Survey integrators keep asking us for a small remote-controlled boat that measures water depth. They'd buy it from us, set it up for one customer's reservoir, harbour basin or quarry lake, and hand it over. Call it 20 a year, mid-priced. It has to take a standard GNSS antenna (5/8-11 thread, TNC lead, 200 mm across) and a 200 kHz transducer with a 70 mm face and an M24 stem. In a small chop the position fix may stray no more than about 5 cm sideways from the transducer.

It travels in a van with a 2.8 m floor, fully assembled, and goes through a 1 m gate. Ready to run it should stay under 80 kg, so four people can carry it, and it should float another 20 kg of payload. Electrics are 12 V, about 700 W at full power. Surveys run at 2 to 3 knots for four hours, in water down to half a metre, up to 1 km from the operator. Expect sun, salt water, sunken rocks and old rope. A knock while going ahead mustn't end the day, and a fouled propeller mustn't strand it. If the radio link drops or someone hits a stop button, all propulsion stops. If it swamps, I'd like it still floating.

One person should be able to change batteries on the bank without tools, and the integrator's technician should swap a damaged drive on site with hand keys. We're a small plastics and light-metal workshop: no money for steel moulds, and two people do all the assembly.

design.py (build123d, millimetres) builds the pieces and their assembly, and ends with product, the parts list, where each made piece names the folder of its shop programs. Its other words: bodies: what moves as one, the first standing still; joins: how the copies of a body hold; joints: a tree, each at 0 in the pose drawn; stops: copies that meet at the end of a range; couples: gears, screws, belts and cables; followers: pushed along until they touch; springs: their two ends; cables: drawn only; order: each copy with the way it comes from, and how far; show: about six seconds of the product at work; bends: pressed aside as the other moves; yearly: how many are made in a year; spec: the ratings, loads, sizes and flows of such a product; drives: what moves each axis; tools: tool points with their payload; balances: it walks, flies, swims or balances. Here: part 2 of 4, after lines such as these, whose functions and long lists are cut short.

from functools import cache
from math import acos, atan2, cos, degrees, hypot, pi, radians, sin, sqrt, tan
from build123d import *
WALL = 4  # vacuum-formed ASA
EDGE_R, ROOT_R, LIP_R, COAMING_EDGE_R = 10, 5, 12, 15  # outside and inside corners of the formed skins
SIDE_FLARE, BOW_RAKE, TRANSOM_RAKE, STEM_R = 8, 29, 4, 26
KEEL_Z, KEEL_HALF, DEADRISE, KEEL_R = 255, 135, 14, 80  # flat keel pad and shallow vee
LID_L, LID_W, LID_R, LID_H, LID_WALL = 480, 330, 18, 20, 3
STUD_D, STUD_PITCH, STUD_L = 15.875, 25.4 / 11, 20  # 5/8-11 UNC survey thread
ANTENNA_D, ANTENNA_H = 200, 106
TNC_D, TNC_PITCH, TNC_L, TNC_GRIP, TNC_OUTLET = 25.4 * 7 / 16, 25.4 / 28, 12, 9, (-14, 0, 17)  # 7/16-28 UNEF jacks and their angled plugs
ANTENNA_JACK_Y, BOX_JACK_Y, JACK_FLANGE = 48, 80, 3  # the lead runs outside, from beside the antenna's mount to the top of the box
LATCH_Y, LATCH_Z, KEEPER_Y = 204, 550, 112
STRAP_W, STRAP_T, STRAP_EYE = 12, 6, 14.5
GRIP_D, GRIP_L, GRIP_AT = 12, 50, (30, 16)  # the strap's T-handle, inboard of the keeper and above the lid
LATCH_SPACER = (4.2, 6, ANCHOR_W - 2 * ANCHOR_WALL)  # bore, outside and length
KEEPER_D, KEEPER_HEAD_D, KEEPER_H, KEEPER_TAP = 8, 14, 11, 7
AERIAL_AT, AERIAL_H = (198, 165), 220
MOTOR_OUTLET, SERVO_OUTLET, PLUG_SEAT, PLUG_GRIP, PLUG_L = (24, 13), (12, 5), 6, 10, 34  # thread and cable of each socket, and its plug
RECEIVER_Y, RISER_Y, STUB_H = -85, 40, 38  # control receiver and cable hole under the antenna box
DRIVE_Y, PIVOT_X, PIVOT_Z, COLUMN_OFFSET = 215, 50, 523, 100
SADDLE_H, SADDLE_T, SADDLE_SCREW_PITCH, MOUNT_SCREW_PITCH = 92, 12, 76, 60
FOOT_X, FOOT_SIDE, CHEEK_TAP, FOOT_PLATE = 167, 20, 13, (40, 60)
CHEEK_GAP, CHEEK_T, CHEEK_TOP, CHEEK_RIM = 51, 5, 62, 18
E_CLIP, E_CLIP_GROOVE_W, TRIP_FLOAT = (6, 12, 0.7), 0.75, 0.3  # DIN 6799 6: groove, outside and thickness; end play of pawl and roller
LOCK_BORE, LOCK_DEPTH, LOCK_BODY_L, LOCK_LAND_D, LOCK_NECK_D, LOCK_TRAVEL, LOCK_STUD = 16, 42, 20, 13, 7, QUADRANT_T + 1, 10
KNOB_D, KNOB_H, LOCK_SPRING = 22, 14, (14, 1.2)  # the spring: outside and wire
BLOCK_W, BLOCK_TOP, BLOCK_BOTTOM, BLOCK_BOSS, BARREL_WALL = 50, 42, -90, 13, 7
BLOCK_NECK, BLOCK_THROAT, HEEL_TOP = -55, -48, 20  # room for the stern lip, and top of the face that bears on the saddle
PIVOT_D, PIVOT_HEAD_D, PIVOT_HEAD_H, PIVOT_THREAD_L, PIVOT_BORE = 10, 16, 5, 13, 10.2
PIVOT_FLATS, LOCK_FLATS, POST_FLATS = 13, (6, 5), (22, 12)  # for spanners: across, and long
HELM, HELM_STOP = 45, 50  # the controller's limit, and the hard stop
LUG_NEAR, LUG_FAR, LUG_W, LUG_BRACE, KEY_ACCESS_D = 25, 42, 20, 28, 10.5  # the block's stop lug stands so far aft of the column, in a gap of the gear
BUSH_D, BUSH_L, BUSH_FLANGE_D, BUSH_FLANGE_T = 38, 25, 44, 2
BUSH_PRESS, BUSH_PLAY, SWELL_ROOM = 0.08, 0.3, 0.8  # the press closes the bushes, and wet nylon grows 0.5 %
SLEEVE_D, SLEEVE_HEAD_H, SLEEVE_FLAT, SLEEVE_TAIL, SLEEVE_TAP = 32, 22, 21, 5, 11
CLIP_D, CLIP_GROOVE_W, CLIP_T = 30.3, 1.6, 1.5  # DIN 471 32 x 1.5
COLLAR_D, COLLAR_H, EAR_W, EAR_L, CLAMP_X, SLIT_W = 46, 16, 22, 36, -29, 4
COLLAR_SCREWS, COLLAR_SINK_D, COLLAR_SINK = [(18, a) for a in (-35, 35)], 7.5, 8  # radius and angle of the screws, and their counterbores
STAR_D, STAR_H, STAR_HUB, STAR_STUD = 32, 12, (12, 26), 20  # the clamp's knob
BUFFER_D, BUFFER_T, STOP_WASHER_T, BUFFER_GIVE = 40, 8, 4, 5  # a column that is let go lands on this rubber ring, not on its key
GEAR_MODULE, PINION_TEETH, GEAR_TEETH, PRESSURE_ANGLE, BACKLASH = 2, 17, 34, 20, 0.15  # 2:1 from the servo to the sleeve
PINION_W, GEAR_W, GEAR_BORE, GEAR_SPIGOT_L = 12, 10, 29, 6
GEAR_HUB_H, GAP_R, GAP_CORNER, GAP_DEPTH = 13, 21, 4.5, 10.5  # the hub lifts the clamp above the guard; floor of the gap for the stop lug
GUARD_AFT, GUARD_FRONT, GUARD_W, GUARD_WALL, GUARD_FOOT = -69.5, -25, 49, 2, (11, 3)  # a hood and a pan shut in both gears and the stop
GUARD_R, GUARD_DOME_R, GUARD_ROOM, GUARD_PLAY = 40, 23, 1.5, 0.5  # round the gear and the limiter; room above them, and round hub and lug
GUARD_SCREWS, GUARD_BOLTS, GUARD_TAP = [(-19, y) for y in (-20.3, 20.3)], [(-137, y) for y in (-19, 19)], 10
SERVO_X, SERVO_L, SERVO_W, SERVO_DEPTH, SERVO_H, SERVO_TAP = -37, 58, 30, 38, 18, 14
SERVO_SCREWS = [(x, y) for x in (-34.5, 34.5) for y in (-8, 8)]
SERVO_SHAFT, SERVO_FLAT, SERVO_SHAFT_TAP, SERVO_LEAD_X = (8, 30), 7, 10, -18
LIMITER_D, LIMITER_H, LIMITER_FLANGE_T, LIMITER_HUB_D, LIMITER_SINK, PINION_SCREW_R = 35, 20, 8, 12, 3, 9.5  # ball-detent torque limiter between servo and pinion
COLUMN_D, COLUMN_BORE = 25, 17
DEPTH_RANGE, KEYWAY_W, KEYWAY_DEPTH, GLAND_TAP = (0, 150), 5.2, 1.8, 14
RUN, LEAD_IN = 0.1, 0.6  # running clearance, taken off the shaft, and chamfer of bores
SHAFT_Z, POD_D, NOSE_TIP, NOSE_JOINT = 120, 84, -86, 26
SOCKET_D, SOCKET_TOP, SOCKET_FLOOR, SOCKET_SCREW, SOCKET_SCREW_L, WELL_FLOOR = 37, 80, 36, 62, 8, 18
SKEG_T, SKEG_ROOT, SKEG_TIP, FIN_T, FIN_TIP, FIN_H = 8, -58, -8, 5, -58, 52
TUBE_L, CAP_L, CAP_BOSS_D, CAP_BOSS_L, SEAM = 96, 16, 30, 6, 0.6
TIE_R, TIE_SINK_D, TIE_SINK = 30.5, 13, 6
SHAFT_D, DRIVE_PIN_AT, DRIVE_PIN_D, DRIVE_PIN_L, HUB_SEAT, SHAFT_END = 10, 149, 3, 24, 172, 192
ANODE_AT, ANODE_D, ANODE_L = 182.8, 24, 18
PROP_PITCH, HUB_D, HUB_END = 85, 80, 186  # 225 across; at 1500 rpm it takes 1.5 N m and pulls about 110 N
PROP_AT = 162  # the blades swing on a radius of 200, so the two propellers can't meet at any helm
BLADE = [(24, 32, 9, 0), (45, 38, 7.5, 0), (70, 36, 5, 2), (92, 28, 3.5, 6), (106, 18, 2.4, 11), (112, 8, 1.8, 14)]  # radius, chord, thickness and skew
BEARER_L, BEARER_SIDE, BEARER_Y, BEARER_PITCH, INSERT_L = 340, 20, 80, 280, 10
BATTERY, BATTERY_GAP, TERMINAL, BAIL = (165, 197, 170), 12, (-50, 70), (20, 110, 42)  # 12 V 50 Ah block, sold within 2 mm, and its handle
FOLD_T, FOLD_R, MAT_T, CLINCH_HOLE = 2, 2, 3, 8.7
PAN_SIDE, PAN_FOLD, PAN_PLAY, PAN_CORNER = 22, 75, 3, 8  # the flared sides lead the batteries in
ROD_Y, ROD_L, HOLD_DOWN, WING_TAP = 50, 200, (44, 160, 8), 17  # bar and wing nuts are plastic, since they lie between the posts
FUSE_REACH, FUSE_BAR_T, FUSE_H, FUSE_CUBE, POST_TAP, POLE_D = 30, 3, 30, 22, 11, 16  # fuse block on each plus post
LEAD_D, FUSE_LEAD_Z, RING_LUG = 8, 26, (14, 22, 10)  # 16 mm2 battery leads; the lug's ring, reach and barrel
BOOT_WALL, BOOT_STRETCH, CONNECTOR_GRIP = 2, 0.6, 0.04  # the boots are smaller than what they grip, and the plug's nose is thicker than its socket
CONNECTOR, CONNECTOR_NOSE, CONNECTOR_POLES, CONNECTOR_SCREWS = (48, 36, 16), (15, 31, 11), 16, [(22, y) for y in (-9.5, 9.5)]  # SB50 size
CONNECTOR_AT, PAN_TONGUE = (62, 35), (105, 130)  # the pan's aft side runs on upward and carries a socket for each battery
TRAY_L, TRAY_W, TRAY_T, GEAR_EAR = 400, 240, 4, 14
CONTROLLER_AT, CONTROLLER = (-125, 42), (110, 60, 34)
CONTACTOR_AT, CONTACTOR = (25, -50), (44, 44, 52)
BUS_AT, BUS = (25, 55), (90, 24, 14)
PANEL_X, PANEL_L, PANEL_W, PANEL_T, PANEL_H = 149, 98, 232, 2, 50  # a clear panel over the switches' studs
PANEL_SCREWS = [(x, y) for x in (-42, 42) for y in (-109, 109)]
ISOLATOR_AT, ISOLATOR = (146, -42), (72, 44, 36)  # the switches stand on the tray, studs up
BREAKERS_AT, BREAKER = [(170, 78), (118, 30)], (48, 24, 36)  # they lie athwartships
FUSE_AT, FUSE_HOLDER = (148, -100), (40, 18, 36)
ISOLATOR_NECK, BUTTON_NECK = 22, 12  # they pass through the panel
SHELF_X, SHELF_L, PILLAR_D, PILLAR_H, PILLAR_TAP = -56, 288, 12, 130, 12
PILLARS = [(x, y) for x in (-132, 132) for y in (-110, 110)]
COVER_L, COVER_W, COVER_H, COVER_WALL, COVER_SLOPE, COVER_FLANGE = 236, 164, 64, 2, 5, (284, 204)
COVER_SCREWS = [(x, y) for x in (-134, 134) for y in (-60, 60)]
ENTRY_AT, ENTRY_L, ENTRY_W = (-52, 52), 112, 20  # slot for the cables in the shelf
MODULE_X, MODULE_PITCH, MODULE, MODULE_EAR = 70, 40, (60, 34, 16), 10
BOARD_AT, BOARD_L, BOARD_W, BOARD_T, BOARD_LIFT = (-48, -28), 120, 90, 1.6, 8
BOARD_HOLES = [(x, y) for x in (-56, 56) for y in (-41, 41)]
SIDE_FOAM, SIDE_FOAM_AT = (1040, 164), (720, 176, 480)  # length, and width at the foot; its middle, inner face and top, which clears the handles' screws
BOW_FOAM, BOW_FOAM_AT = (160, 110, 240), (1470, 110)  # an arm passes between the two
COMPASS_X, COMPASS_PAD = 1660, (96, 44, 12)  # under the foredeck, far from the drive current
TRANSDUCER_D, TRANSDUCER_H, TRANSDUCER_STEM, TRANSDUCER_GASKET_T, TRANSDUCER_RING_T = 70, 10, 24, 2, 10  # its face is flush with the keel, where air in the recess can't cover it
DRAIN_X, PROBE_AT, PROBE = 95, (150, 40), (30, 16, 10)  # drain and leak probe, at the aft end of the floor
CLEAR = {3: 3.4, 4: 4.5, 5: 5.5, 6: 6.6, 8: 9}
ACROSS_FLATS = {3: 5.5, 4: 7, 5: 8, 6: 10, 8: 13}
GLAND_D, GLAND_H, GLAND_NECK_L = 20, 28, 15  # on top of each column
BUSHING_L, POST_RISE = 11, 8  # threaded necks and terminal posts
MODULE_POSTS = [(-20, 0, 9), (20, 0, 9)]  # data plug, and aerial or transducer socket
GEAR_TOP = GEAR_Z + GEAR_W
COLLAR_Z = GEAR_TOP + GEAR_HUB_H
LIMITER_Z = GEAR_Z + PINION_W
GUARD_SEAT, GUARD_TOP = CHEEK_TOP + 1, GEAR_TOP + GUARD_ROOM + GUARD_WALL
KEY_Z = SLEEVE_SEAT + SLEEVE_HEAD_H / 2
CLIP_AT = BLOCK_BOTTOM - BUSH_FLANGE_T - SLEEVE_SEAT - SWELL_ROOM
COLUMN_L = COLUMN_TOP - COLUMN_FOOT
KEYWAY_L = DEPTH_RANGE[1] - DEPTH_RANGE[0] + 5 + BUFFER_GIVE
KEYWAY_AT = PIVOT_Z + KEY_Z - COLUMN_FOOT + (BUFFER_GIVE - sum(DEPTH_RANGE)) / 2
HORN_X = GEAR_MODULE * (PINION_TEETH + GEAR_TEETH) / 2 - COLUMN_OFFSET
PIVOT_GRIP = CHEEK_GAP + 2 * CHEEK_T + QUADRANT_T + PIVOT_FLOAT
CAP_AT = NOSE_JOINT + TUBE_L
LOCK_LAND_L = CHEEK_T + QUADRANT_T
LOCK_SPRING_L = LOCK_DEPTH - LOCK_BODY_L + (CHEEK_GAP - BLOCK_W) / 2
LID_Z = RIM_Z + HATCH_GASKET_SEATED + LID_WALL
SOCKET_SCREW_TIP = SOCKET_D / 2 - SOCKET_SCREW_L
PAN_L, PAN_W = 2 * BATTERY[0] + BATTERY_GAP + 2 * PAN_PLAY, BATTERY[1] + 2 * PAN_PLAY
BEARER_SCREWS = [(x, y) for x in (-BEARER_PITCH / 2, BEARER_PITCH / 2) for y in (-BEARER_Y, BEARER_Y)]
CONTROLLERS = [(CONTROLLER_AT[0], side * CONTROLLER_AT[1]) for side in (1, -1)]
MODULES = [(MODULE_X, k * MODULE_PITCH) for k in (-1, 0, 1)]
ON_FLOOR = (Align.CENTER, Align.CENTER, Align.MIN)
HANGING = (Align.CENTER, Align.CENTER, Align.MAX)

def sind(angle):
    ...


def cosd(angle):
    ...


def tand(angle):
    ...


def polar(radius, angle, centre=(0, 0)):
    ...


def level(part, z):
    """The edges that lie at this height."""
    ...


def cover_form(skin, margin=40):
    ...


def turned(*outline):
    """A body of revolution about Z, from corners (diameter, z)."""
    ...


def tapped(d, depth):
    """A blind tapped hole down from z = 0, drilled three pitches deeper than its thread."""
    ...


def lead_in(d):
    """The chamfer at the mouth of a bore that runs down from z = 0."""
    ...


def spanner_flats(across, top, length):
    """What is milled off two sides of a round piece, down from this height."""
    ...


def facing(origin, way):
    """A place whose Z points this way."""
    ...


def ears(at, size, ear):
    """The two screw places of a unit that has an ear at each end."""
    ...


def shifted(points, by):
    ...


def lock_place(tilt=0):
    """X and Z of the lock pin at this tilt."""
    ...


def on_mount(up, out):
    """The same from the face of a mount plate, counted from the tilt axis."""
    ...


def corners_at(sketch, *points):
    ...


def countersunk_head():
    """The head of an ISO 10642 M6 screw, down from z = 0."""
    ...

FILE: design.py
def block_outline():
    """The flat heel, ahead of the lock pin, bears on the saddle and takes the forward thrust; the steering's stop lug rises behind the column."""
    aft, shin = -COLUMN_OFFSET - BUSH_D / 2 - BARREL_WALL, on_mount(HEEL_TOP, SADDLE_T)
    heel = (shin[0] + (shin[1] - BLOCK_BOTTOM) * tand(TRANSOM_RAKE), BLOCK_BOTTOM)
    near, far = -COLUMN_OFFSET - LUG_NEAR, -COLUMN_OFFSET - LUG_FAR
    sharp, boss = [heel, (far, GEAR_TOP), (aft, BLOCK_BOTTOM)], (BLOCK_BOSS, -BLOCK_BOSS)
    soft = [shin, (BLOCK_NECK, BLOCK_THROAT), (BLOCK_NECK, -BLOCK_BOSS), (BLOCK_BOSS, BLOCK_TOP), (near, BLOCK_TOP), (far, LUG_BRACE), (aft, 0)]
    with BuildSketch() as outline:
        Polygon(heel, *soft[:3], boss, *soft[3:5], (near, GEAR_TOP), sharp[1], *soft[5:], sharp[2], align=None)
        fillet(corners_at(outline, boss), BLOCK_BOSS)
        fillet(corners_at(outline, *soft), 9)
        fillet(corners_at(outline, *sharp), 3)
    return outline.sketch


def servo_pocket():
    with BuildSketch(Plane((SERVO_X, 0, BLOCK_TOP))) as pocket:
        RectangleRounded(SERVO_L + 1, SERVO_W + 1, 5.5)
    return pocket.sketch


def make_tilt_block():
    with BuildPart() as block:
        extrude(Plane.XZ * block_outline(), amount=BLOCK_W / 2, both=True)
        with Locations((-COLUMN_OFFSET, 0, BLOCK_TOP)):
            Box(2 * LUG_NEAR, BLOCK_W, SLEEVE_HEAD_H, align=ON_FLOOR, mode=Mode.SUBTRACT)
        with Locations(*[(-COLUMN_OFFSET - LUG_NEAR, side * (LUG_W + BLOCK_W) / 2, GUARD_SEAT) for side in (1, -1)]):
            Box(LUG_FAR, BLOCK_W, GEAR_TOP - GUARD_SEAT, align=ON_FLOOR, mode=Mode.SUBTRACT)
        with Locations(facing((-COLUMN_OFFSET - LUG_FAR, 0, KEY_Z), (-1, 0, 0))):
            Hole(KEY_ACCESS_D / 2, LUG_FAR)
        with Locations(*[facing((0, side * BLOCK_W / 2, 0), (0, side, 0)) for side in (1, -1)]):
            Hole(PIVOT_BORE / 2)
            add(lead_in(PIVOT_BORE), mode=Mode.SUBTRACT)
        with Locations(facing((lock_place()[0], -BLOCK_W / 2, lock_place()[1]), (0, -1, 0))):
            CounterBoreHole(2.5, LOCK_BORE / 2, LOCK_DEPTH)  # the small hole drains the spring's room
            add(lead_in(LOCK_BORE), mode=Mode.SUBTRACT)
        with Locations((-COLUMN_OFFSET, 0, BLOCK_TOP), facing((-COLUMN_OFFSET, 0, BLOCK_BOTTOM), (0, 0, -1))):
            Hole(BUSH_D / 2)
            add(lead_in(BUSH_D), mode=Mode.SUBTRACT)
        extrude(servo_pocket(), amount=-SERVO_DEPTH - 1, mode=Mode.SUBTRACT)
        chamfer(block.edges(Select.LAST).group_by(Axis.Z)[-1], LEAD_IN)
        with Locations((SERVO_X, 0, BLOCK_TOP)):
            Hole(3, BLOCK_TOP + BLOCK_BOSS)  # drain
            with Locations(*SERVO_SCREWS):
                add(tapped(4, SERVO_TAP), mode=Mode.SUBTRACT)
        with Locations(*[(x, y, BLOCK_TOP) for x, y in GUARD_SCREWS], *[(x, y, GUARD_SEAT) for x, y in GUARD_BOLTS]):
            add(tapped(3, GUARD_TAP), mode=Mode.SUBTRACT)
    return block.part


def make_pivot_pin():
    grip, d = PIVOT_GRIP, PIVOT_D - RUN / 2
    end = grip + PIVOT_THREAD_L
    with BuildPart() as pin:
        add(turned((0, -PIVOT_HEAD_H), (PIVOT_HEAD_D - 1, -PIVOT_HEAD_H), (PIVOT_HEAD_D, 0.5 - PIVOT_HEAD_H), (PIVOT_HEAD_D, 0), (d, 0), (d, grip - 0.4), (d - 0.8, grip),
                   (6.2, grip), (6.2, grip + 2), (8, grip + 2), (8, end - 1), (6, end), (0, end)))
        add(spanner_flats(PIVOT_FLATS, 0, PIVOT_HEAD_H), mode=Mode.SUBTRACT)
    return pin.part


def make_lock_pin():
    """Its shoulder bears on the cheek, its land sits in a notch of the quadrant, and its neck runs in the quadrant's slot when it is pushed in."""
    body, neck = LOCK_BORE - RUN, LOCK_LAND_L + LOCK_TRAVEL
    with BuildPart() as pin:
        add(turned((0, -LOCK_BODY_L), (body - 1, -LOCK_BODY_L), (body, 0.5 - LOCK_BODY_L), (body, 0), (LOCK_LAND_D, 0), (LOCK_LAND_D, LOCK_LAND_L - 0.8),
                   (LOCK_LAND_D - 1.6, LOCK_LAND_L), (LOCK_NECK_D, LOCK_LAND_L), (LOCK_NECK_D, neck), (3.8, neck), (3.8, neck + 2), (5, neck + 2),
                   (5, neck + LOCK_STUD - 0.6), (3.8, neck + LOCK_STUD), (0, neck + LOCK_STUD)))
        add(spanner_flats(LOCK_FLATS[0], neck, LOCK_FLATS[1]), mode=Mode.SUBTRACT)
    return pin.part


def make_lock_knob():
    with BuildPart() as knob:
        Cylinder(KNOB_D / 2, KNOB_H, align=ON_FLOOR)
        chamfer(knob.edges().filter_by(GeomType.CIRCLE), 1.5)
        Hole(2.5)
    return knob.part


def make_lock_spring():
    outside, wire = LOCK_SPRING
    with BuildPart() as spring:
        Cylinder(outside / 2, LOCK_SPRING_L, align=ON_FLOOR)
        Hole(outside / 2 - wire)
    return spring.part


def make_column_bush():
    """Its flange is trapped by the sleeve's head or the circlip, so it stays in if the press relaxes."""
    d = BUSH_D + BUSH_PRESS
    with BuildPart() as bush:
        add(turned((SLEEVE_D + 1, BUSH_FLANGE_T), (BUSH_FLANGE_D, BUSH_FLANGE_T), (BUSH_FLANGE_D, 0), (d, 0), (d, 1 - BUSH_L), (d - 1, -BUSH_L),
                   (SLEEVE_D + 1, -BUSH_L), (SLEEVE_D, 0.5 - BUSH_L), (SLEEVE_D, BUSH_FLANGE_T - 0.5)))
    return bush.part


def make_steering_sleeve():
    """Its head carries the key screw, and the gear on a spigot."""
    d, end, spigot, top = SLEEVE_D - BUSH_PLAY, CLIP_AT - SLEEVE_TAIL, GEAR_BORE - RUN / 2, SLEEVE_HEAD_H + GEAR_SPIGOT_L
    with BuildPart() as sleeve:
        add(turned((COLUMN_D, top), (spigot - 1, top), (spigot, top - 0.5), (spigot, SLEEVE_HEAD_H), (COLLAR_D, SLEEVE_HEAD_H), (COLLAR_D, 0), (d, 0), (d, CLIP_AT), (CLIP_D, CLIP_AT),
                   (CLIP_D, CLIP_AT - CLIP_GROOVE_W), (d, CLIP_AT - CLIP_GROOVE_W), (d, end + 1), (d - 1, end), (COLUMN_D + 1.6, end), (COLUMN_D, end + 0.8)))
        with Locations((-SLEEVE_FLAT, 0, 0)):
            Box(COLLAR_D, COLLAR_D, SLEEVE_HEAD_H, align=(Align.MAX, Align.CENTER, Align.MIN), mode=Mode.SUBTRACT)
        with Locations(facing((-SLEEVE_FLAT, 0, SLEEVE_HEAD_H / 2), (-1, 0, 0))):
            Hole(2.5, SLEEVE_FLAT)
        with Locations(*[(*polar(*p), SLEEVE_HEAD_H) for p in COLLAR_SCREWS]):
            add(tapped(4, SLEEVE_TAP), mode=Mode.SUBTRACT)
    return sleeve.part


def collar_outline():
    with BuildSketch() as outline:
        Circle(COLLAR_D / 2)
        Rectangle(EAR_L, EAR_W, align=(Align.MAX, Align.CENTER))
        fillet(outline.vertices().group_by(Axis.X)[0], 2)
        fillet(outline.vertices().filter_by(lambda v: abs(hypot(v.X, v.Y) - COLLAR_D / 2) < 0.01 and abs(abs(v.Y) - EAR_W / 2) < 0.01), 4.5)
    return outline.sketch


def make_tiller_collar():
    """Split clamp that sets the depth; its two screws also hold the gear on the sleeve."""
    with BuildPart() as collar:
        extrude(collar_outline(), amount=COLLAR_H)
        Hole(COLUMN_D / 2)
        with Locations(facing((0, 0, 0), (0, 0, -1))):
            add(lead_in(COLUMN_D), mode=Mode.SUBTRACT)
        Box(EAR_L, SLIT_W, COLLAR_H, align=(Align.MAX, Align.CENTER, Align.MIN), mode=Mode.SUBTRACT)
        with Locations(*[(*polar(*p), COLLAR_H) for p in COLLAR_SCREWS]):
            CounterBoreHole(CLEAR[4] / 2, COLLAR_SINK_D / 2, COLLAR_SINK)
        with Locations(facing((CLAMP_X, -EAR_W / 2, COLLAR_H / 2), (0, -1, 0))):
            CounterBoreHole(2.5, CLEAR[5] / 2, EAR_W / 2)
    return collar.part


def pinion_screws():
    return [polar(PINION_SCREW_R, a) for a in range(45, 360, 90)]


def gear_outline(teeth):
    """Involute teeth with rounded roots; one of them points along X."""
    pitch, rounding, step = GEAR_MODULE * teeth / 2, 0.4 * GEAR_MODULE, 360 / teeth
    base, tip, root = pitch * cosd(PRESSURE_ANGLE), pitch + GEAR_MODULE, pitch - 1.25 * GEAR_MODULE
    involute = lambda r: degrees(tan(acos(min(base / r, 1))) - acos(min(base / r, 1)))
    half = lambda r: degrees((pi * GEAR_MODULE / 2 - BACKLASH) / (2 * pitch)) + involute(pitch) - involute(r)
    radii = [root + rounding + (tip - root - rounding) * k / 8 for k in range(9)]
    foot = half(radii[0]) + degrees(rounding / root)
    with BuildSketch() as outline:
        with BuildLine():
            for angle in (k * step for k in range(teeth)):
                rising, falling = (Spline(*[polar(r, angle + way * half(r)) for r in radii]) for way in (-1, 1))
                RadiusArc(polar(root, angle - foot), rising @ 0, rounding)
                RadiusArc(rising @ 1, falling @ 1, -tip)
                RadiusArc(falling @ 0, polar(root, angle + foot), rounding)
                RadiusArc(polar(root, angle + foot), polar(root, angle + step - foot), -root)
        make_face()
    return outline.sketch


def make_steering_pinion():
    """It is screwed to the torque limiter's flange, and turns on the limiter's hub when that lets go."""
    with BuildPart() as pinion:
        extrude(gear_outline(PINION_TEETH), amount=PINION_W)
        Hole(LIMITER_HUB_D / 2)
        with Locations(*pinion_screws()):
            Hole(CLEAR[3] / 2)
    return pinion.part


def gear_gap():
    """Where the stop lug lies, behind the teeth that work: at full helm an end of the gap meets the lug's side."""
    reach = GUARD_R + 5
    inner, outer = (polar(LUG_W / 2, 90 - HELM_STOP, polar(along, 180 - HELM_STOP)) for along in (sqrt(GAP_R ** 2 - LUG_W ** 2 / 4), reach))
    ends = [inner, (inner[0], -inner[1])]
    with BuildSketch() as gap:
        with BuildLine():
            Polyline(ends[0], outer, (-reach, outer[1]), (-reach, -outer[1]), (outer[0], -outer[1]), ends[1])
            ThreePointArc(ends[1], (-GAP_R, 0), ends[0])
        make_face()
        fillet(gap.vertices(), GAP_CORNER)
    return gap.sketch


def make_steering_gear():
    with BuildPart() as gear:
        extrude(gear_outline(GEAR_TEETH), amount=GEAR_W)
        Cylinder(COLLAR_D / 2, GEAR_W + GEAR_HUB_H, align=ON_FLOOR)
        extrude(gear_gap(), amount=GAP_DEPTH, dir=(0, 0, 1), mode=Mode.SUBTRACT)
        Hole(GEAR_BORE / 2)
        with Locations(*[polar(*p) for p in COLLAR_SCREWS]):
            Hole(CLEAR[4] / 2)
    return gear.part


def guard_plan(z, front):
    """Round the gear, and as wide as the block from the stop lug to this X."""
    with BuildSketch(Plane.XY.offset(z)) as plan:
        with Locations((front, 0)):
            Rectangle(front + COLUMN_OFFSET + LUG_FAR, GUARD_W, align=(Align.MAX, Align.CENTER))
        fillet(plan.vertices().group_by(Axis.X)[0], 5)
        with Locations((-COLUMN_OFFSET, 0)):
            Circle(GUARD_R)
    return plan.sketch


def guard_openings():
    """Hood and pan fit closely round the sleeve's head, the gear's hub and the stop lug."""
    with BuildPart() as openings:
        with Locations((-COLUMN_OFFSET, 0, BLOCK_TOP)):
            Cylinder(COLLAR_D / 2 + GUARD_PLAY, COLLAR_Z - BLOCK_TOP, align=ON_FLOOR)
            Box(LUG_FAR, LUG_W + 2 * GUARD_PLAY, GEAR_TOP + GUARD_PLAY - BLOCK_TOP, align=(Align.MAX, Align.CENTER, Align.MIN))
    return openings.part


def make_gear_guard():
    """A hood over both gears, with a dome for the torque limiter; ahead it straddles the servo, and aft it stands on the gear pan."""
    length, (foot_l, foot_t), aft = GUARD_FRONT - GUARD_AFT, GUARD_FOOT, (Align.MIN, Align.CENTER, Align.MIN)
    rim, roof, dome = GUARD_SEAT + GUARD_WALL, GUARD_TOP - GUARD_WALL, LIMITER_Z + LIMITER_H + GUARD_ROOM
    with BuildPart() as guard:
        extrude(guard_plan(rim, GUARD_FRONT), amount=GUARD_TOP - rim)
        chamfer(level(guard, GUARD_TOP), LEAD_IN)
        with Locations((HORN_X, 0, rim)):
            Cylinder(GUARD_DOME_R, dome + GUARD_WALL - rim, align=ON_FLOOR)
        fillet(level(guard, dome + GUARD_WALL), 3)
        with Locations((GUARD_AFT, 0, BLOCK_TOP)):
            Box(length, GUARD_W, rim - BLOCK_TOP, align=aft)
            Box(length + foot_l, GUARD_W, foot_t, align=aft)
            Box(length - GUARD_WALL, GUARD_W - 2 * GUARD_WALL, roof - BLOCK_TOP, align=aft, mode=Mode.SUBTRACT)
            Box(length + foot_l, SERVO_W + 2, SERVO_H + GUARD_ROOM, align=aft, mode=Mode.SUBTRACT)
        for x, radius, top in ((-COLUMN_OFFSET, GUARD_R, roof), (HORN_X, GUARD_DOME_R, dome)):
            with Locations((x, 0, rim)):
                Cylinder(radius - GUARD_WALL, top - rim, align=ON_FLOOR, mode=Mode.SUBTRACT)
        add(guard_openings(), mode=Mode.SUBTRACT)
        with Locations(*[(x, y, GUARD_TOP) for x, y in GUARD_SCREWS + GUARD_BOLTS]):
            Hole(CLEAR[3] / 2)
    return guard.part


def make_gear_pan():
    """The floor under the gear, on two walls that carry on the hood's; water drains round the sleeve's head."""
    with BuildPart() as pan:
        extrude(guard_plan(GUARD_SEAT, GUARD_FRONT), amount=GUARD_WALL)
        with Locations(*[(GUARD_PLAY - COLUMN_OFFSET - LUG_NEAR, side * (GUARD_W - GUARD_WALL) / 2, BLOCK_TOP) for side in (1, -1)]):
            Box(LUG_NEAR + GUARD_R, GUARD_WALL, GUARD_SEAT - BLOCK_TOP, align=(Align.MIN, Align.CENTER, Align.MIN))
        split(bisect_by=Plane.YZ.offset(GUARD_AFT - GUARD_PLAY), keep=Keep.BOTTOM)
        add(guard_openings(), mode=Mode.SUBTRACT)
        with Locations(*[(x, y, GUARD_SEAT) for x, y in GUARD_BOLTS]):
            Hole(CLEAR[3] / 2)
    return pan.part


def make_buffer_ring():
    with BuildPart() as ring:
        Cylinder(BUFFER_D / 2, BUFFER_T, align=ON_FLOOR)
        Hole(COLUMN_D / 2)
    return ring.part


def make_stop_washer():
    """The gland clamps it on the column's end."""
    with BuildPart() as ring:
        Cylinder(BUFFER_D / 2, STOP_WASHER_T, align=ON_FLOOR)
        Hole(GLAND_D / 2 + 0.25)
    return ring.part


def keyway():
    with BuildSketch(Plane.ZY.offset((COLUMN_D - RUN) / 2 - KEYWAY_DEPTH)) as slot:
        with Locations((KEYWAY_AT, 0)):
            SlotOverall(KEYWAY_L, KEYWAY_W)
    return slot.sketch


def make_column():
    """Keyway and socket screw's seat are blind, so the bore stays dry; the top is tapped M20 x 1.5 for the cable gland."""
    d = COLUMN_D - RUN
    with BuildPart() as column:
        add(turned((COLUMN_BORE, 0), (d - 1, 0), (d, 0.5), (d, COLUMN_L - 0.5), (d - 1, COLUMN_L), (GLAND_D, COLUMN_L), (GLAND_D, COLUMN_L - GLAND_TAP),
                   (18.5, COLUMN_L - GLAND_TAP), (18.5, COLUMN_L - GLAND_TAP - 5), (COLUMN_BORE, COLUMN_L - GLAND_TAP - 5.45)))
        extrude(keyway(), amount=5, mode=Mode.SUBTRACT)
        with Locations(facing((-d / 2, 0, SOCKET_SCREW - SOCKET_FLOOR), (-1, 0, 0))):
            Hole(KEYWAY_W / 2, d / 2 - SOCKET_SCREW_TIP)
    return column.part


# ======== Bought pods; Z of these pieces points aft along the shaft, X up the column

def make_motor_pod():
    """Lower unit of a trolling motor, sold sealed: nose with socket, fin and skeg, motor tube, and rear cap with its two through bolts."""
    r, end = POD_D / 2, CAP_AT + CAP_L
    with BuildPart() as skeg:
        with BuildSketch(Plane.XZ) as blade:
            Polygon((-10, SKEG_ROOT - 16), (-10, NOSE_JOINT - 8), (-SHAFT_Z, NOSE_JOINT - 3), (-SHAFT_Z, SKEG_TIP), align=None)
            fillet(blade.vertices().group_by(Axis.X)[0], 10)
        extrude(amount=SKEG_T / 2, taper=4)
        fillet(skeg.edges().group_by(Axis.Y)[0], 2.5)
        mirror(about=Plane.XZ)
    with BuildPart() as fin:
        with BuildSketch(Plane.XZ):
            Polygon((10, FIN_TIP), (10, -SOCKET_D / 2 + 3), (FIN_H, -SOCKET_D / 2 + 3), (26, FIN_TIP), align=None)
        extrude(amount=FIN_T / 2, both=True)
        fillet(fin.edges().filter_by(lambda e: e.center().X > 30 and e.length > FIN_H - 10 and e.center().Z < -SOCKET_D / 2), 2)
    with BuildPart() as pod:
        with BuildSketch(Plane.YZ):
            with BuildLine():
                bullet = EllipticalCenterArc((0, NOSE_JOINT), r, NOSE_JOINT - NOSE_TIP, start_angle=270, arc_size=90)
                Polyline(bullet @ 1, (r, end - 2), (r - 2, end), (CAP_BOSS_D / 2, end), (CAP_BOSS_D / 2, end + CAP_BOSS_L), (0, end + CAP_BOSS_L), bullet @ 0)
            make_face()
        revolve(axis=Axis.Z)
        with BuildSketch(Plane.YZ):
            Circle(SOCKET_D / 2)
        extrude(amount=SOCKET_TOP)
        fillet(pod.edges(Select.NEW), 5)
        add(skeg.part)
        fillet(pod.edges(Select.NEW), 3)
        add(fin.part)
        for z in (NOSE_JOINT + SEAM, CAP_AT):
            add(turned((POD_D - 2 * SEAM, z), (POD_D + 2, z - SEAM - 1), (POD_D + 2, z + SEAM + 1)), mode=Mode.SUBTRACT)
        with Locations((0, TIE_R, end), (0, -TIE_R, end)):
            Hole(TIE_SINK_D / 2, TIE_SINK)
            add(hexagon(ACROSS_FLATS[5], 4, -TIE_SINK))
        with Locations((0, 0, end + CAP_BOSS_L)):
            Hole((SHAFT_D + RUN / 2) / 2, CAP_L + CAP_BOSS_L)
        with Locations(facing((SOCKET_TOP, 0, 0), (1, 0, 0))):
            CounterBoreHole(COLUMN_BORE / 2, COLUMN_D / 2, SOCKET_TOP - SOCKET_FLOOR, SOCKET_TOP - WELL_FLOOR)
            add(lead_in(COLUMN_D), mode=Mode.SUBTRACT)
        with Locations((SOCKET_SCREW, 0, 0)):
            Cylinder(2.5, SOCKET_D, align=ON_FLOOR, mode=Mode.SUBTRACT)
    return pod.part


def make_propeller_shaft():
    with BuildPart() as shaft:
        add(turned((0, CAP_AT + RUN), (SHAFT_D, CAP_AT + RUN), (SHAFT_D, HUB_SEAT - 3), (SHAFT_D - 2, HUB_SEAT - 2), (8, SHAFT_END - 1), (6, SHAFT_END), (0, SHAFT_END)))
        with Locations(facing((0, 0, DRIVE_PIN_AT), (0, 1, 0))):
            Hole((DRIVE_PIN_D + RUN) / 2)
    return shaft.part


def make_anode():
    with BuildPart() as anode:
        add(turned((0, 0), (ANODE_D, 0), (ANODE_D, ANODE_L / 2), (ANODE_D / 2, ANODE_L), (0, ANODE_L)))
        with Locations(facing((0, 0, 0), (0, 0, -1))):
            Hole(4, ANODE_L - 6)
    return anode.part


def make_propeller():
    """Two skewed blades of constant pitch on a hub that carries on the pod's line."""
    skirt, face = CAP_AT + CAP_L + 1.5, DRIVE_PIN_AT - 3
    with BuildPart() as blade:
        for radius, chord, thickness, skew in BLADE:
            angle = degrees(atan2(PROP_PITCH, 2 * pi * radius))
            with BuildSketch(Plane((radius, 0, PROP_AT), (0, cosd(angle), sind(angle)), (1, 0, 0))):
                with Locations((skew, 0)):
                    Ellipse(chord / 2, thickness / 2)
        loft()
    with BuildPart() as propeller:
        with BuildSketch(Plane.YZ):
            with BuildLine():
                Polyline((HUB_D / 2, skirt), (0, skirt), (0, HUB_END), (HUB_D / 2 - 16, HUB_END))
                RadiusArc((HUB_D / 2 - 16, HUB_END), (HUB_D / 2, skirt), 80)
            make_face()
        revolve(axis=Axis.Z)
        with PolarLocations(0, 2):
            add(blade.part)
        add(turned((0, skirt), (HUB_D - 8, skirt), (HUB_D - 8, face), (SHAFT_D + 0.3, face), (SHAFT_D + 0.3, HUB_SEAT), (28, HUB_SEAT), (28, HUB_END), (0, HUB_END)), mode=Mode.SUBTRACT)
        with BuildSketch(Plane.XZ):
            with Locations((0, DRIVE_PIN_AT - 2.65)):
                SlotCenterToCenter(5, DRIVE_PIN_D + 0.3, rotation=90)
        extrude(amount=DRIVE_PIN_L / 2 + 0.5, both=True, mode=Mode.SUBTRACT)
    return propeller.part


# ======== Inside the hull

def make_floor_bearer():
    with BuildPart() as bearer:
        Box(BEARER_L, BEARER_SIDE, BEARER_SIDE, align=ON_FLOOR)
        with Locations(*[(x, 0, BEARER_SIDE) for x in (-BEARER_PITCH / 2, BEARER_PITCH / 2)]):
            Hole(3)
    return bearer.part


def pan_side():
    """The outside of the pan's aft side, from the end of its bend: X up it, Y to port."""
    x, z = polar(FOLD_R + FOLD_T, 270 - PAN_FOLD, (FOLD_R - PAN_L / 2, FOLD_R + FOLD_T))
    return Plane((x, 0, z), (-cosd(PAN_FOLD), 0, sind(PAN_FOLD)), (-sind(PAN_FOLD), 0, -cosd(PAN_FOLD)))


def connector_places():
    return [(CONNECTOR_AT[0], side * CONNECTOR_AT[1]) for side in (-1, 1)]


def connector_screws():
    return [p for place in connector_places() for p in shifted(CONNECTOR_SCREWS, place)]


def make_battery_tray():
    """A pan with four flared sides and open corners; a tongue on the aft side carries the battery sockets."""
    radius = FOLD_R + FOLD_T / 2
    reach = radius * tand(PAN_FOLD / 2)
    with BuildPart() as tray:
        with BuildSketch():
            Rectangle(PAN_L - 2 * FOLD_R, PAN_W - 2 * FOLD_R)
        extrude(amount=FOLD_T)
        for plane, span, length in ((Plane.XZ, PAN_L, PAN_W), (Plane.YZ, PAN_W, PAN_L)):
            heel = (span / 2 - FOLD_R + reach, FOLD_T / 2)
            lip = polar(PAN_SIDE + reach, PAN_FOLD, heel)
            with BuildSketch(plane):
                with BuildLine():
                    FilletPolyline((-lip[0], lip[1]), (-heel[0], heel[1]), heel, lip, radius=radius)
                trace(line_width=FOLD_T)
            extrude(amount=length / 2 - PAN_CORNER, both=True)
        with BuildSketch(pan_side()):
            RectangleRounded(*PAN_TONGUE, PAN_CORNER, align=(Align.MIN, Align.CENTER))
            with Locations(*connector_screws()):
                Circle(CLEAR[3] / 2, mode=Mode.SUBTRACT)
        extrude(amount=-FOLD_T)
        with Locations(*BEARER_SCREWS):
            Hole(CLEAR[5] / 2)
        with GridLocations(0, 2 * ROD_Y, 1, 2):
            Hole(CLINCH_HOLE / 2)
    return tray.part


def make_battery_mat():
    with BuildPart() as mat:
        with BuildSketch():
            RectangleRounded(PAN_L - 3 * FOLD_R, PAN_W - 3 * FOLD_R, 5)
            with Locations(*BEARER_SCREWS, (0, ROD_Y), (0, -ROD_Y)):
                Circle(6, mode=Mode.SUBTRACT)
        extrude(amount=MAT_T)
    return mat.part


def make_hold_down_bar():
    with BuildPart() as bar:
        with BuildSketch():
            RectangleRounded(*HOLD_DOWN[:2], 8)
            with GridLocations(0, 2 * ROD_Y, 1, 2):
                Circle(CLEAR[6] / 2, mode=Mode.SUBTRACT)
        extrude(amount=HOLD_DOWN[2])
    return bar.part


def gear_screws():
    """Where controllers, contactor, busbar, isolator, fuse holder and breakers are screwed to the power tray."""
    lengthwise = [*((c, CONTROLLER) for c in CONTROLLERS), (CONTACTOR_AT, CONTACTOR), (BUS_AT, BUS), (ISOLATOR_AT, ISOLATOR), (FUSE_AT, FUSE_HOLDER)]
    across = [(y, x) for x, y in ears((0, 0), BREAKER, GEAR_EAR)]
    return [p for at, size in lengthwise for p in ears(at, size, GEAR_EAR)] + [p for at in BREAKERS_AT for p in shifted(across, at)]


def panel_screws():
    return shifted(PANEL_SCREWS, (PANEL_X, 0))


def make_power_tray():
    with BuildPart() as tray:
        with BuildSketch():
            RectangleRounded(TRAY_L, TRAY_W, 6)
        extrude(amount=TRAY_T)
        with Locations(*BEARER_SCREWS, *shifted(PILLARS, (SHELF_X, 0))):
            Hole(CLEAR[5] / 2)
        with Locations(*gear_screws(), *panel_screws()):
            Hole(2)
    return tray.part


def make_switch_panel():
    """A clear sheet that goes over the studs once their leads are landed; the isolator's key, the breakers' buttons and the fuse's cap stand through it."""
    with BuildPart() as panel:
        with BuildSketch():
            with Locations((PANEL_X, 0)):
                RectangleRounded(PANEL_L, PANEL_W, 6)
            for d, places in ((CLEAR[4], panel_screws()), (ISOLATOR_NECK + 1.5, [ISOLATOR_AT]), (BUTTON_NECK + 1.5, [*BREAKERS_AT, FUSE_AT])):
                with Locations(*places):
                    Circle(d / 2, mode=Mode.SUBTRACT)
        extrude(amount=PANEL_T)
    return panel.part

def make_shelf_pillar():
    with BuildPart() as pillar:
        Cylinder(PILLAR_D / 2, PILLAR_H, align=ON_FLOOR)
        with Locations((0, 0, PILLAR_H), facing((0, 0, 0), (0, 0, -1))):
            add(tapped(5, PILLAR_TAP), mode=Mode.SUBTRACT)
    return pillar.part


def module_screws():
    return [p for at in MODULES for p in ears(at, MODULE, MODULE_EAR)]


def make_instrument_shelf():
    with BuildPart() as shelf:
        with BuildSketch():
            RectangleRounded(SHELF_L, TRAY_W, 6)
            with Locations(ENTRY_AT):
                SlotOverall(ENTRY_L, ENTRY_W, mode=Mode.SUBTRACT)
        extrude(amount=TRAY_T)
        with Locations(*PILLARS):
            Hole(CLEAR[5] / 2)
        with Locations(*COVER_SCREWS):
            Hole(2)
        with Locations(*module_screws(), *shifted(BOARD_HOLES, BOARD_AT)):
            Hole(1.5)
    return shelf.part


def make_instrument_cover():
    with BuildPart() as cover:
        with BuildSketch():
            RectangleRounded(*COVER_FLANGE, LID_R)
            with Locations(*COVER_SCREWS):
                Circle(CLEAR[4] / 2, mode=Mode.SUBTRACT)
        extrude(amount=COVER_H + 5)
        add(cover_form(0), mode=Mode.INTERSECT)
        add(cover_form(COVER_WALL), mode=Mode.SUBTRACT)
    return cover.part


def make_control_board():
    with BuildPart() as board:
        with BuildSketch():
            Rectangle(BOARD_L, BOARD_W)
            with Locations(*BOARD_HOLES):
                Circle(1.6, mode=Mode.SUBTRACT)
        extrude(amount=BOARD_T)
    return board.part


def make_side_float():
    """It lies on the vee bottom and leans out with the hull's side; z = 0 is its flat top, and Y runs outboard from its inner face."""
    (length, width), (_, inner, top) = SIDE_FOAM, SIDE_FOAM_AT
    heel, toe = (KEEL_Z + WALL / cosd(DEADRISE) + (y - KEEL_HALF) * tand(DEADRISE) - top for y in (inner, inner + width))
    with BuildPart() as block:
        with BuildSketch(Plane.YZ):
            Polygon((0, heel), (width, toe), (width - toe * tand(SIDE_FLARE), 0), (0, 0), align=None)
        extrude(amount=length / 2, both=True)
    return block.part


def make_bow_float():
    with BuildPart() as block:
        Box(*BOW_FOAM, align=HANGING)
    return block.part


def make_compass_pad():
    with BuildPart() as pad:
        with BuildSketch():
            RectangleRounded(*COMPASS_PAD[:2], 6)
        extrude(amount=COMPASS_PAD[2])
        with Locations(*ears((0, 0), MODULE, MODULE_EAR)):
            Hole(1.5)
    return pad.part


def make_transducer_gasket():
    with BuildPart() as gasket:
        Cylinder(TRANSDUCER_D / 2, TRANSDUCER_GASKET_T, align=ON_FLOOR)
        Hole(TRANSDUCER_STEM / 2 + 0.25)
    return gasket.part


def make_transducer_ring():
    with BuildPart() as ring:
        Cylinder(TRANSDUCER_D / 2, TRANSDUCER_RING_T, align=ON_FLOOR)
        chamfer(ring.edges().sort_by(Axis.Z)[-1], 3)
        Hole(TRANSDUCER_STEM / 2 + 0.25)
    return ring.part


# ======== Bought parts

def hexagon(across, height, z=0):
    with BuildPart() as prism:
        with BuildSketch(Plane.XY.offset(z)):
            RegularPolygon(across / 2, 6, major_radius=False)
        extrude(amount=height)
    return prism.part


def socket_screw(d, length, head_d, head_h, crown, key):
    with BuildPart() as screw:
        add(turned((0, -length), (d - 1, -length), (d, 0.5 - length), (d, 0), (head_d, 0), (head_d, head_h - crown[1]), (head_d - crown[0], head_h), (0, head_h)))
        add(hexagon(key, head_h, head_h / 2), mode=Mode.SUBTRACT)
    return screw.part


@cache
def cap_screw(d, length):
    return socket_screw(d, length, {3: 5.5, 4: 7, 5: 8.5, 6: 10}[d], d, (0.8, 0.4), {3: 2.5, 4: 3, 5: 4, 6: 5}[d])


@cache
def button_screw(d, length):
    return socket_screw(d, length, {3: 5.7, 4: 7.6, 5: 9.5, 6: 10.5}[d], 0.55 * d, (0.8 * d, 0.4 * d), {3: 2, 4: 2.5, 5: 3, 6: 4}[d])


def countersunk_screw(length):
    with BuildPart() as screw:
        add(countersunk_head())
        Cylinder(3, length, align=HANGING)
        add(hexagon(4, 3, -2.5), mode=Mode.SUBTRACT)
    return screw.part


def hex_bolt(length):
    with BuildPart() as bolt:
        add(hexagon(ACROSS_FLATS[6], 4))
        Cylinder(3, length, align=HANGING)
    return bolt.part


@cache
def nyloc(d):
    metal, whole = {3: (2.4, 4), 4: (3.2, 5), 6: (5.2, 7), 8: (6.8, 9.2)}[d]
    with BuildPart() as nut:
        add(hexagon(ACROSS_FLATS[d], metal))
        Cylinder(ACROSS_FLATS[d] * 0.46, whole, align=ON_FLOOR)
        Hole(d / 2)
    return nut.part


@cache
def thin_nut(d, across, height):
    with BuildPart() as nut:
        add(hexagon(across, height))
        Hole(d / 2)
    return nut.part


@cache
def washer(bore, outside, thickness):
    return turned((bore, 0), (outside, 0), (outside, thickness), (bore, thickness))


def rod(d, length):
    return turned((0, 0), (d, 0), (d, -length), (0, -length))


def dowel(d, length):
    return turned((0, 0), (0.8 * d, 0), (d, d / 10), (d, length - d / 10), (0.8 * d, length), (0, length))


def clinch_nut():
    return turned((6, 4), (11, 4), (11, 0), (CLINCH_HOLE, 0), (CLINCH_HOLE, -0.9), (6, -0.9))


def wing_nut():
    """Moulded round a blind insert, so that no metal of the hold-down shows beside the posts."""
    with BuildPart() as nut:
        Cone(8, 6, 20, align=ON_FLOOR)
        with BuildSketch(Plane.XZ) as wings:
            Polygon((-5, 3), (5, 3), (17, 14), (17, 24), (-17, 24), (-17, 14), align=None)
            fillet(wings.vertices().group_by(Axis.Y)[-1], 4)
        extrude(amount=2, both=True)
        Cylinder(3, WING_TAP, align=ON_FLOOR, mode=Mode.SUBTRACT)
    return nut.part


def make_clamp_screw():
    """A five-lobed knob on a long hub, so that it clears the guard."""
    with BuildPart() as knob:
        with BuildSketch(Plane.XY.offset(STAR_HUB[1])):
            Circle(STAR_D / 2)
            with PolarLocations(STAR_D / 2 + 3, 5, 36):
                Circle(7, mode=Mode.SUBTRACT)
        extrude(amount=STAR_H)
        chamfer(knob.edges().group_by(Axis.Z)[-1], 1)
        Cylinder(STAR_HUB[0] / 2, STAR_HUB[1], align=ON_FLOOR)
        Cylinder(2.5, STAR_STUD, align=HANGING)
    return knob.part


def make_e_clip():
    groove, outside, thickness = E_CLIP
    with BuildPart() as clip:
        with BuildSketch():
            Circle(outside / 2)
            Circle(groove / 2, mode=Mode.SUBTRACT)
            Rectangle(outside, 0.8 * groove, align=(Align.MIN, Align.CENTER), mode=Mode.SUBTRACT)
        extrude(amount=thickness)
    return clip.part


def make_gland():
    d, cable = GLAND_D, MOTOR_OUTLET[1]
    with BuildPart() as body:
        add(turned((0, -GLAND_NECK_L), (d, -GLAND_NECK_L), (d, 0), (d, GLAND_H * 0.6), (d + 3, GLAND_H * 0.6), (d + 2, GLAND_H * 0.85), (cable + 3, GLAND_H), (0, GLAND_H)))
        add(hexagon(d + 4, 4))
        add(hexagon(d + 4, GLAND_H * 0.4, GLAND_H * 0.25))
        Hole(cable / 2 + 0.1)
    return body.part


def bulkhead_socket(d, barrel, flange, top):
    """A threaded neck that goes through the skin, a hexagon on it, and a threaded barrel for the plug."""
    with BuildPart() as socket:
        add(turned((0, -BUSHING_L), (d, -BUSHING_L), (d, 0), (barrel, 0), (barrel, top), (0, top)))
        add(hexagon(d + 5, flange))
    return socket.part


def deck_plug(d, cable):
    """A keyed plug with a fluted coupling ring and a cable grip."""
    with BuildPart() as plug:
        add(turned((d, 0), (d + 6, 0), (d + 6, PLUG_GRIP + 4), (d, PLUG_GRIP + 4), (d, PLUG_L - 8), (cable + 3, PLUG_L), (0, PLUG_L), (0, PLUG_GRIP), (d, PLUG_GRIP)))
        with PolarLocations(d / 2 + 4, 10):
            Cylinder(2, PLUG_GRIP + 4, align=ON_FLOOR, mode=Mode.SUBTRACT)
    return plug.part


def make_antenna_plug():
    x, _, z = TNC_OUTLET
    with BuildPart() as plug:
        add(turned((TNC_D, 0), (15, 0), (15, TNC_L), (11, TNC_L), (11, z + 5), (0, z + 5), (0, TNC_GRIP), (TNC_D, TNC_GRIP)))
        with Locations(facing((0, 0, z), (-1, 0, 0))):
            Cylinder(3.75, -x, align=ON_FLOOR)
    return plug.part


def make_latch_strap():
    """Rubber draw strap with a T-handle: it turns on the anchor's spacer and lies over the lid's shoulder, and its eye drops over the keeper's head; drawn stretched."""
    top, keeper = LID_Z - LATCH_Z + STRAP_T / 2, KEEPER_Y - LATCH_Y
    eye, grip = keeper + (STRAP_EYE - KEEPER_D) / 2, (keeper - GRIP_AT[0], LID_Z - LATCH_Z + GRIP_AT[1])
    with BuildPart() as strap:
        with BuildSketch(Plane.YZ):
            with BuildLine():
                FilletPolyline((0, 0), (LID_W / 2 + 2 - LATCH_Y, top), (keeper - STRAP_EYE, top), grip, radius=EDGE_R + STRAP_T / 2)
            trace(line_width=STRAP_T)
            Circle(STRAP_T - 0.5)
            Circle(LATCH_SPACER[1] / 2 + RUN, mode=Mode.SUBTRACT)
        extrude(amount=STRAP_W / 2, both=True)
        with BuildSketch(Plane.YZ):
            with Locations(grip):
                Circle(GRIP_D / 2)
        extrude(amount=GRIP_L / 2, both=True)
        fillet(strap.edges().filter_by(lambda e: abs(e.center().X) > GRIP_L / 2 - 0.1), GRIP_D / 3)
        with Locations((0, eye, top)):
            Cylinder((STRAP_EYE + STRAP_W) / 2, STRAP_T)
            Hole(STRAP_EYE / 2)
    return strap.part


def make_antenna():
    """Survey GNSS antenna: a conical base under a shallow radome, with a TNC jack beside its mount."""
    r = ANTENNA_D / 2
    with BuildPart() as antenna:
        with BuildSketch(Plane.XZ) as section:
            with BuildLine():
                Polyline((0, ANTENNA_H), (0, STUD_L + 2), (STUD_D / 2, STUD_L + 2), (STUD_D / 2, 0), (0.3 * r, 0), (0.34 * r, 8))
                RadiusArc((0.34 * r, 8), (r, 0.66 * ANTENNA_H), -260)
                Line((r, 0.66 * ANTENNA_H), (r, 0.78 * ANTENNA_H))
                TangentArc((0, ANTENNA_H), (r, 0.78 * ANTENNA_H), tangent=(1, 0))
            make_face()
            fillet(section.vertices().group_by(Axis.X)[-1].sort_by(Axis.Y)[-1], 10)
        revolve(axis=Axis.Z)
        with Locations((0, ANTENNA_JACK_Y)):
            add(turned((0, 0), (TNC_D, 0), (TNC_D, TNC_L), (16, TNC_L), (16, 3 * TNC_L), (0, 3 * TNC_L)))
    return antenna.part


def make_aerial():
    return turned((0, -BUSHING_L), (12, -BUSHING_L), (12, 0), (20, 0), (20, 5), (9, 14), (7, 36), (2.5, 42), (2.5, AERIAL_H - 4), (4, AERIAL_H - 3), (4, AERIAL_H), (0, AERIAL_H))


def make_stop_button():
    return turned((0, -40), (20, -40), (20, -BUSHING_L), (22, -BUSHING_L), (22, 0), (29, 0), (29, 6), (18, 6), (18, 12), (36, 12), (36, 17), (26, 22), (0, 23))


def make_breather():
    return turned((5, -BUSHING_L), (12, -BUSHING_L), (12, 0), (18, 0), (18, 5), (15, 7), (0, 7), (0, 4), (5, 4))


def make_drain_plug():
    with BuildPart() as plug:
        add(turned((0, -BUSHING_L), (20, -BUSHING_L), (20, 0), (34, 0), (30, 4), (0, 4)))
        add(hexagon(8, 6, -2), mode=Mode.SUBTRACT)
    return plug.part


def make_leak_probe():
    with BuildPart() as probe:
        with BuildSketch():
            RectangleRounded(*PROBE[:2], 3)
        extrude(amount=PROBE[2])
        Cylinder(3, PROBE[2] + POST_RISE, align=ON_FLOOR)
    return probe.part


def make_transducer():
    """Through-hull 200 kHz transducer; its face looks down."""
    return turned((0, -TRANSDUCER_H), (TRANSDUCER_D - 20, -TRANSDUCER_H), (TRANSDUCER_D, -2), (TRANSDUCER_D, 0), (TRANSDUCER_STEM, 0), (TRANSDUCER_STEM, 34), (10, 34), (10, 42), (0, 42))


def make_grommet():
    return turned((14, 2), (26, 2), (26, 0), (20.5, 0), (20.5, -WALL), (22.5, -WALL), (20, -WALL - 2.5), (14, -WALL - 2.5))


def make_edge_trim():
    with BuildPart() as trim:
        for z, grow, height in ((-TRAY_T - 1, 6, 1), (-TRAY_T, 0, TRAY_T), (0, 6, 1)):
            with BuildSketch(Plane.XY.offset(z)):
                SlotOverall(ENTRY_L + grow, ENTRY_W + grow)
                SlotOverall(ENTRY_L - 3, ENTRY_W - 3, mode=Mode.SUBTRACT)
            extrude(amount=height)
    return trim.part


def make_servo():
    with BuildPart() as servo:
        with BuildSketch(Plane.XY.offset(-SERVO_DEPTH)):
            RectangleRounded(SERVO_L, SERVO_W, 5)
        extrude(amount=SERVO_DEPTH + SERVO_H)
        with BuildSketch():
            RectangleRounded(SERVO_L + 18, SERVO_W, 3)
            with Locations(*SERVO_SCREWS):
                Circle(2.15, mode=Mode.SUBTRACT)
        extrude(amount=4)
        with Locations((SERVO_LEAD_X - SERVO_X, 0, SERVO_H)):
            Cone(5, 4, 5, align=ON_FLOOR)
        with Locations((HORN_X - SERVO_X, 0, SERVO_H)):
            Hole(4.025, 14)
    return servo.part


def flatted_shaft(play, top, length):
    """The servo's shaft where it has its flat, down from this height."""
    d = SERVO_SHAFT[0]
    with BuildPart() as shaft:
        with Locations((0, 0, top)):
            Cylinder((d + play) / 2, length, align=HANGING)
        split(bisect_by=Plane.YZ.offset(SERVO_FLAT - (d - play) / 2), keep=Keep.BOTTOM)
    return shaft.part


def make_servo_output():
    d, length = SERVO_SHAFT
    with BuildPart() as output:
        add(turned((0, -13.9), (d, -13.9), (d, 2), (0, 2)))
        add(flatted_shaft(0, length, length))
        with Locations((0, 0, length)):
            Hole(2, SERVO_SHAFT_TAP)
    return output.part


def make_torque_limiter():
    """Hub, ball cage, disc springs and setting nut; z = 0 is the face of the flange that it drives."""
    hub, cage, top = LIMITER_HUB_D - RUN / 2, LIMITER_FLANGE_T, LIMITER_H
    with BuildPart() as limiter:
        add(turned((0, -PINION_W), (hub - 1, -PINION_W), (hub, 0.5 - PINION_W), (hub, cage), (LIMITER_D, cage), (LIMITER_D, cage + 3), (LIMITER_D - 3, cage + 3),
                   (LIMITER_D - 3, top - 5), (LIMITER_D - 6, top - 5), (LIMITER_D - 6, top), (0, top)))
        add(flatted_shaft(RUN / 2, BLOCK_TOP + SERVO_H + SERVO_SHAFT[1] - LIMITER_Z, SERVO_SHAFT[1]), mode=Mode.SUBTRACT)
        with Locations(facing((0, 0, -PINION_W), (0, 0, -1))):
            add(lead_in(SERVO_SHAFT[0] + RUN), mode=Mode.SUBTRACT)
        with Locations((0, 0, top)):
            CounterBoreHole(CLEAR[4] / 2, 4.5, LIMITER_SINK)
    return limiter.part


def make_limiter_flange():
    with BuildPart() as flange:
        Cylinder(LIMITER_D / 2, LIMITER_FLANGE_T, align=ON_FLOOR)
        Hole(LIMITER_HUB_D / 2)
        with Locations(*pinion_screws()):
            Hole(1.5)
    return flange.part


def make_circlip():
    with BuildPart() as clip:
        with BuildSketch():
            with Locations((-0.8, 0)):
                Circle(CLIP_D / 2 + 2.8)
            with Locations((CLIP_D / 2 + 2, 0)):
                RectangleRounded(6, 12, 2)
                with GridLocations(0, 7, 1, 2):
                    Circle(1.1, mode=Mode.SUBTRACT)
                Rectangle(12, 2, mode=Mode.SUBTRACT)
            Circle(CLIP_D / 2, mode=Mode.SUBTRACT)
        extrude(amount=CLIP_T)
    return clip.part


def make_battery():
    with BuildPart() as battery:
        Box(*BATTERY, align=ON_FLOOR)
        fillet(battery.edges().filter_by(Axis.Z), 6)
        with BuildSketch(Plane.YZ.shift_origin((0, 0, BATTERY[2]))):
            with BuildLine():
                half, rise = BAIL[1] / 2 - 2, BAIL[2] - 2
                FilletPolyline((-half, 0), (-half, rise), (half, rise), (half, 0), radius=12)
            trace(line_width=4)
        extrude(amount=BAIL[0] / 2, both=True)
        with Locations(*[(TERMINAL[0], side * TERMINAL[1], BATTERY[2]) for side in (1, -1)]):
            Cylinder(POLE_D / 2, POST_RISE, align=ON_FLOOR)
            with Locations((0, 0, POST_RISE)):
                Hole(3, POST_TAP)
    return battery.part


def make_battery_fuse():
    """A bar that is screwed to the post, with a cube fuse and the cable's stud at its far end."""
    with BuildPart() as fuse:
        with Locations((-FUSE_REACH / 2, 0)):
            Box(FUSE_REACH + FUSE_CUBE, FUSE_CUBE, FUSE_BAR_T, align=ON_FLOOR)
        Hole(CLEAR[6] / 2)
        with Locations((-FUSE_REACH, 0, FUSE_BAR_T)):
            Box(FUSE_CUBE, FUSE_CUBE, FUSE_H - 12, align=ON_FLOOR)
            Cylinder(4, FUSE_H, align=ON_FLOOR)
    return fuse.part


def make_fuse_boot():
    """It covers post, bolt, bar, fuse and stud, down to the battery's lid; the lead leaves by its side."""
    with BuildPart() as boot:
        for wall, mode in ((BOOT_WALL, Mode.ADD), (0, Mode.SUBTRACT)):
            for x, length, top in ((-FUSE_REACH / 2, FUSE_REACH + FUSE_CUBE, 6), (-FUSE_REACH, FUSE_CUBE, FUSE_H)):
                with Locations((x, 0, -POST_RISE)):
                    Box(length + 2 * wall, FUSE_CUBE - BOOT_STRETCH + 2 * wall, POST_RISE + FUSE_BAR_T + top + wall, align=ON_FLOOR, mode=mode)
        with Locations(facing((-FUSE_REACH, 0, FUSE_LEAD_Z), (0, -1, 0))):
            Cylinder(LEAD_D / 2, FUSE_CUBE, align=ON_FLOOR, mode=Mode.SUBTRACT)
    return boot.part


def make_ring_lug():
    ring, reach, barrel = RING_LUG
    with BuildPart() as lug:
        Cylinder(ring / 2, FUSE_BAR_T, align=ON_FLOOR)
        Box(reach / 2 + 1, barrel - 2, FUSE_BAR_T, align=(Align.MIN, Align.CENTER, Align.MIN))
        with Locations(facing((reach, 0, barrel / 2 + 1), (1, 0, 0))):
            Cylinder(barrel / 2, reach / 2, align=HANGING)
        Hole(CLEAR[6] / 2)
    return lug.part


def make_terminal_boot():
    """It grips the minus post, and covers bolt and lug."""
    _, reach, barrel = RING_LUG
    with BuildPart() as boot:
        with Locations((0, 0, -POST_RISE)):
            for wall, mode in ((BOOT_WALL, Mode.ADD), (0, Mode.SUBTRACT)):
                height = POST_RISE + barrel + 1 + wall
                Cylinder((POLE_D - BOOT_STRETCH) / 2 + wall, height, align=ON_FLOOR, mode=mode)
                Box(reach + 2 * wall, barrel + 2 * wall, height, align=(Align.MIN, Align.CENTER, Align.MIN), mode=mode)
        with Locations(facing((reach, 0, barrel / 2 + 1), (1, 0, 0))):
            Cylinder(LEAD_D / 2, 2 * BOOT_WALL, align=ON_FLOOR, mode=Mode.SUBTRACT)
    return boot.part


def connector_section(x, width, height, key):
    """Across a battery connector; two bevels make its nose go in one way only."""
    with BuildSketch(Plane.YZ.offset(x)) as section:
        with Locations((0, CONNECTOR[2] / 2)):
            Rectangle(width, height)
        chamfer(section.vertices().group_by(Axis.Y)[-1], key)
    return section.sketch


def make_battery_socket():
    """Its leads enter at x = 0; its contacts lie deep in the shroud."""
    with BuildPart() as socket:
        extrude(connector_section(0, *CONNECTOR[1:], 2), amount=CONNECTOR[0])
        extrude(connector_section(CONNECTOR[0], *CONNECTOR_NOSE[1:], 4), amount=-CONNECTOR_NOSE[0], mode=Mode.SUBTRACT)
        with Locations(*CONNECTOR_SCREWS):
            Hole(CLEAR[3] / 2)
    return socket.part


def make_battery_plug():
    length, width, height = CONNECTOR_NOSE
    with BuildPart() as plug:
        extrude(connector_section(CONNECTOR[0], *CONNECTOR[1:], 2), amount=CONNECTOR[0] - length)
        extrude(connector_section(CONNECTOR[0], width, height + CONNECTOR_GRIP, 4), amount=-length)
        chamfer(plug.edges().group_by(Axis.X)[0], LEAD_IN)
    return plug.part


def unit(size, ear, screw, posts, fins=0):
    """A boxed unit with an ear at each end, and terminal posts or sockets (x, y, diameter) on top."""
    with BuildPart() as case:
        with BuildSketch():
            RectangleRounded(*size[:2], 3)
        extrude(amount=size[2])
        if fins:
            with Locations((0, 0, size[2])):
                with GridLocations(0, size[1] / (fins + 1), 1, fins):
                    Box(size[0] * 0.5, 3, 16, mode=Mode.SUBTRACT)
        with BuildSketch():
            RectangleRounded(size[0] + 2 * ear, min(size[1], 2 * ear), 3)
            with Locations(*ears((0, 0), size, ear)):
                Circle(CLEAR[screw] / 2, mode=Mode.SUBTRACT)
        extrude(amount=3)
        for x, y, d in posts:
            with Locations((x, y, size[2])):
                Cylinder(d / 2, POST_RISE, align=ON_FLOOR)
    return case.part


def make_control_receiver():
    with BuildPart() as receiver:
        add(unit(MODULE, MODULE_EAR, 3, MODULE_POSTS))
        with Locations((*MODULE_POSTS[0][:2], MODULE[2])):
            Cone(3.5, 2.5, STUB_H, align=ON_FLOOR)
    return receiver.part


def switch(size, posts, neck, knob):
    """A surface-mounted switch: both studs face up, and a shouldered neck between them carries the knob."""
    with BuildPart() as part:
        add(unit(size, GEAR_EAR, 4, posts))
        Cylinder(neck / 2 + 2, PANEL_H, align=ON_FLOOR)
        with Locations((0, 0, PANEL_H)):
            Cylinder(neck / 2, 2 * PANEL_T, align=ON_FLOOR)
            Box(*knob, align=ON_FLOOR)
    return part.part


def hex_spacer(d, height):
    with BuildPart() as spacer:
        add(hexagon(ACROSS_FLATS[d], height))
        Cylinder(d / 2, 5, align=HANGING)
        with Locations((0, 0, height)):
            Hole(d / 2, 2 * d)
    return spacer.part


# ======== Where things stand

SIDES = (("port", 1), ("starboard", -1))
UP, DOWN, AHEAD, ASTERN, TO_PORT, TO_STARBOARD = (0, 0, 1), (0, 0, -1), (1, 0, 0), (-1, 0, 0), (0, 1, 0), (0, -1, 0)
COLUMN_X = PIVOT_X - COLUMN_OFFSET
BRACKETS = [Pos(PIVOT_X, side * DRIVE_Y, PIVOT_Z) for _, side in SIDES]
COLUMNS = [bracket * Pos(-COLUMN_OFFSET, 0) for bracket in BRACKETS]
FEET = [(FOOT_X, side * DRIVE_Y) for _, side in SIDES]
HORNS = [bracket * Pos(HORN_X, 0) for bracket in BRACKETS]
PODS = [Plane((COLUMN_X, side * DRIVE_Y, SHAFT_Z), UP, ASTERN).location for _, side in SIDES]
LOCKS = [bracket * facing((lock_place()[0], -CHEEK_GAP / 2, lock_place()[1]), TO_STARBOARD) for bracket in BRACKETS]
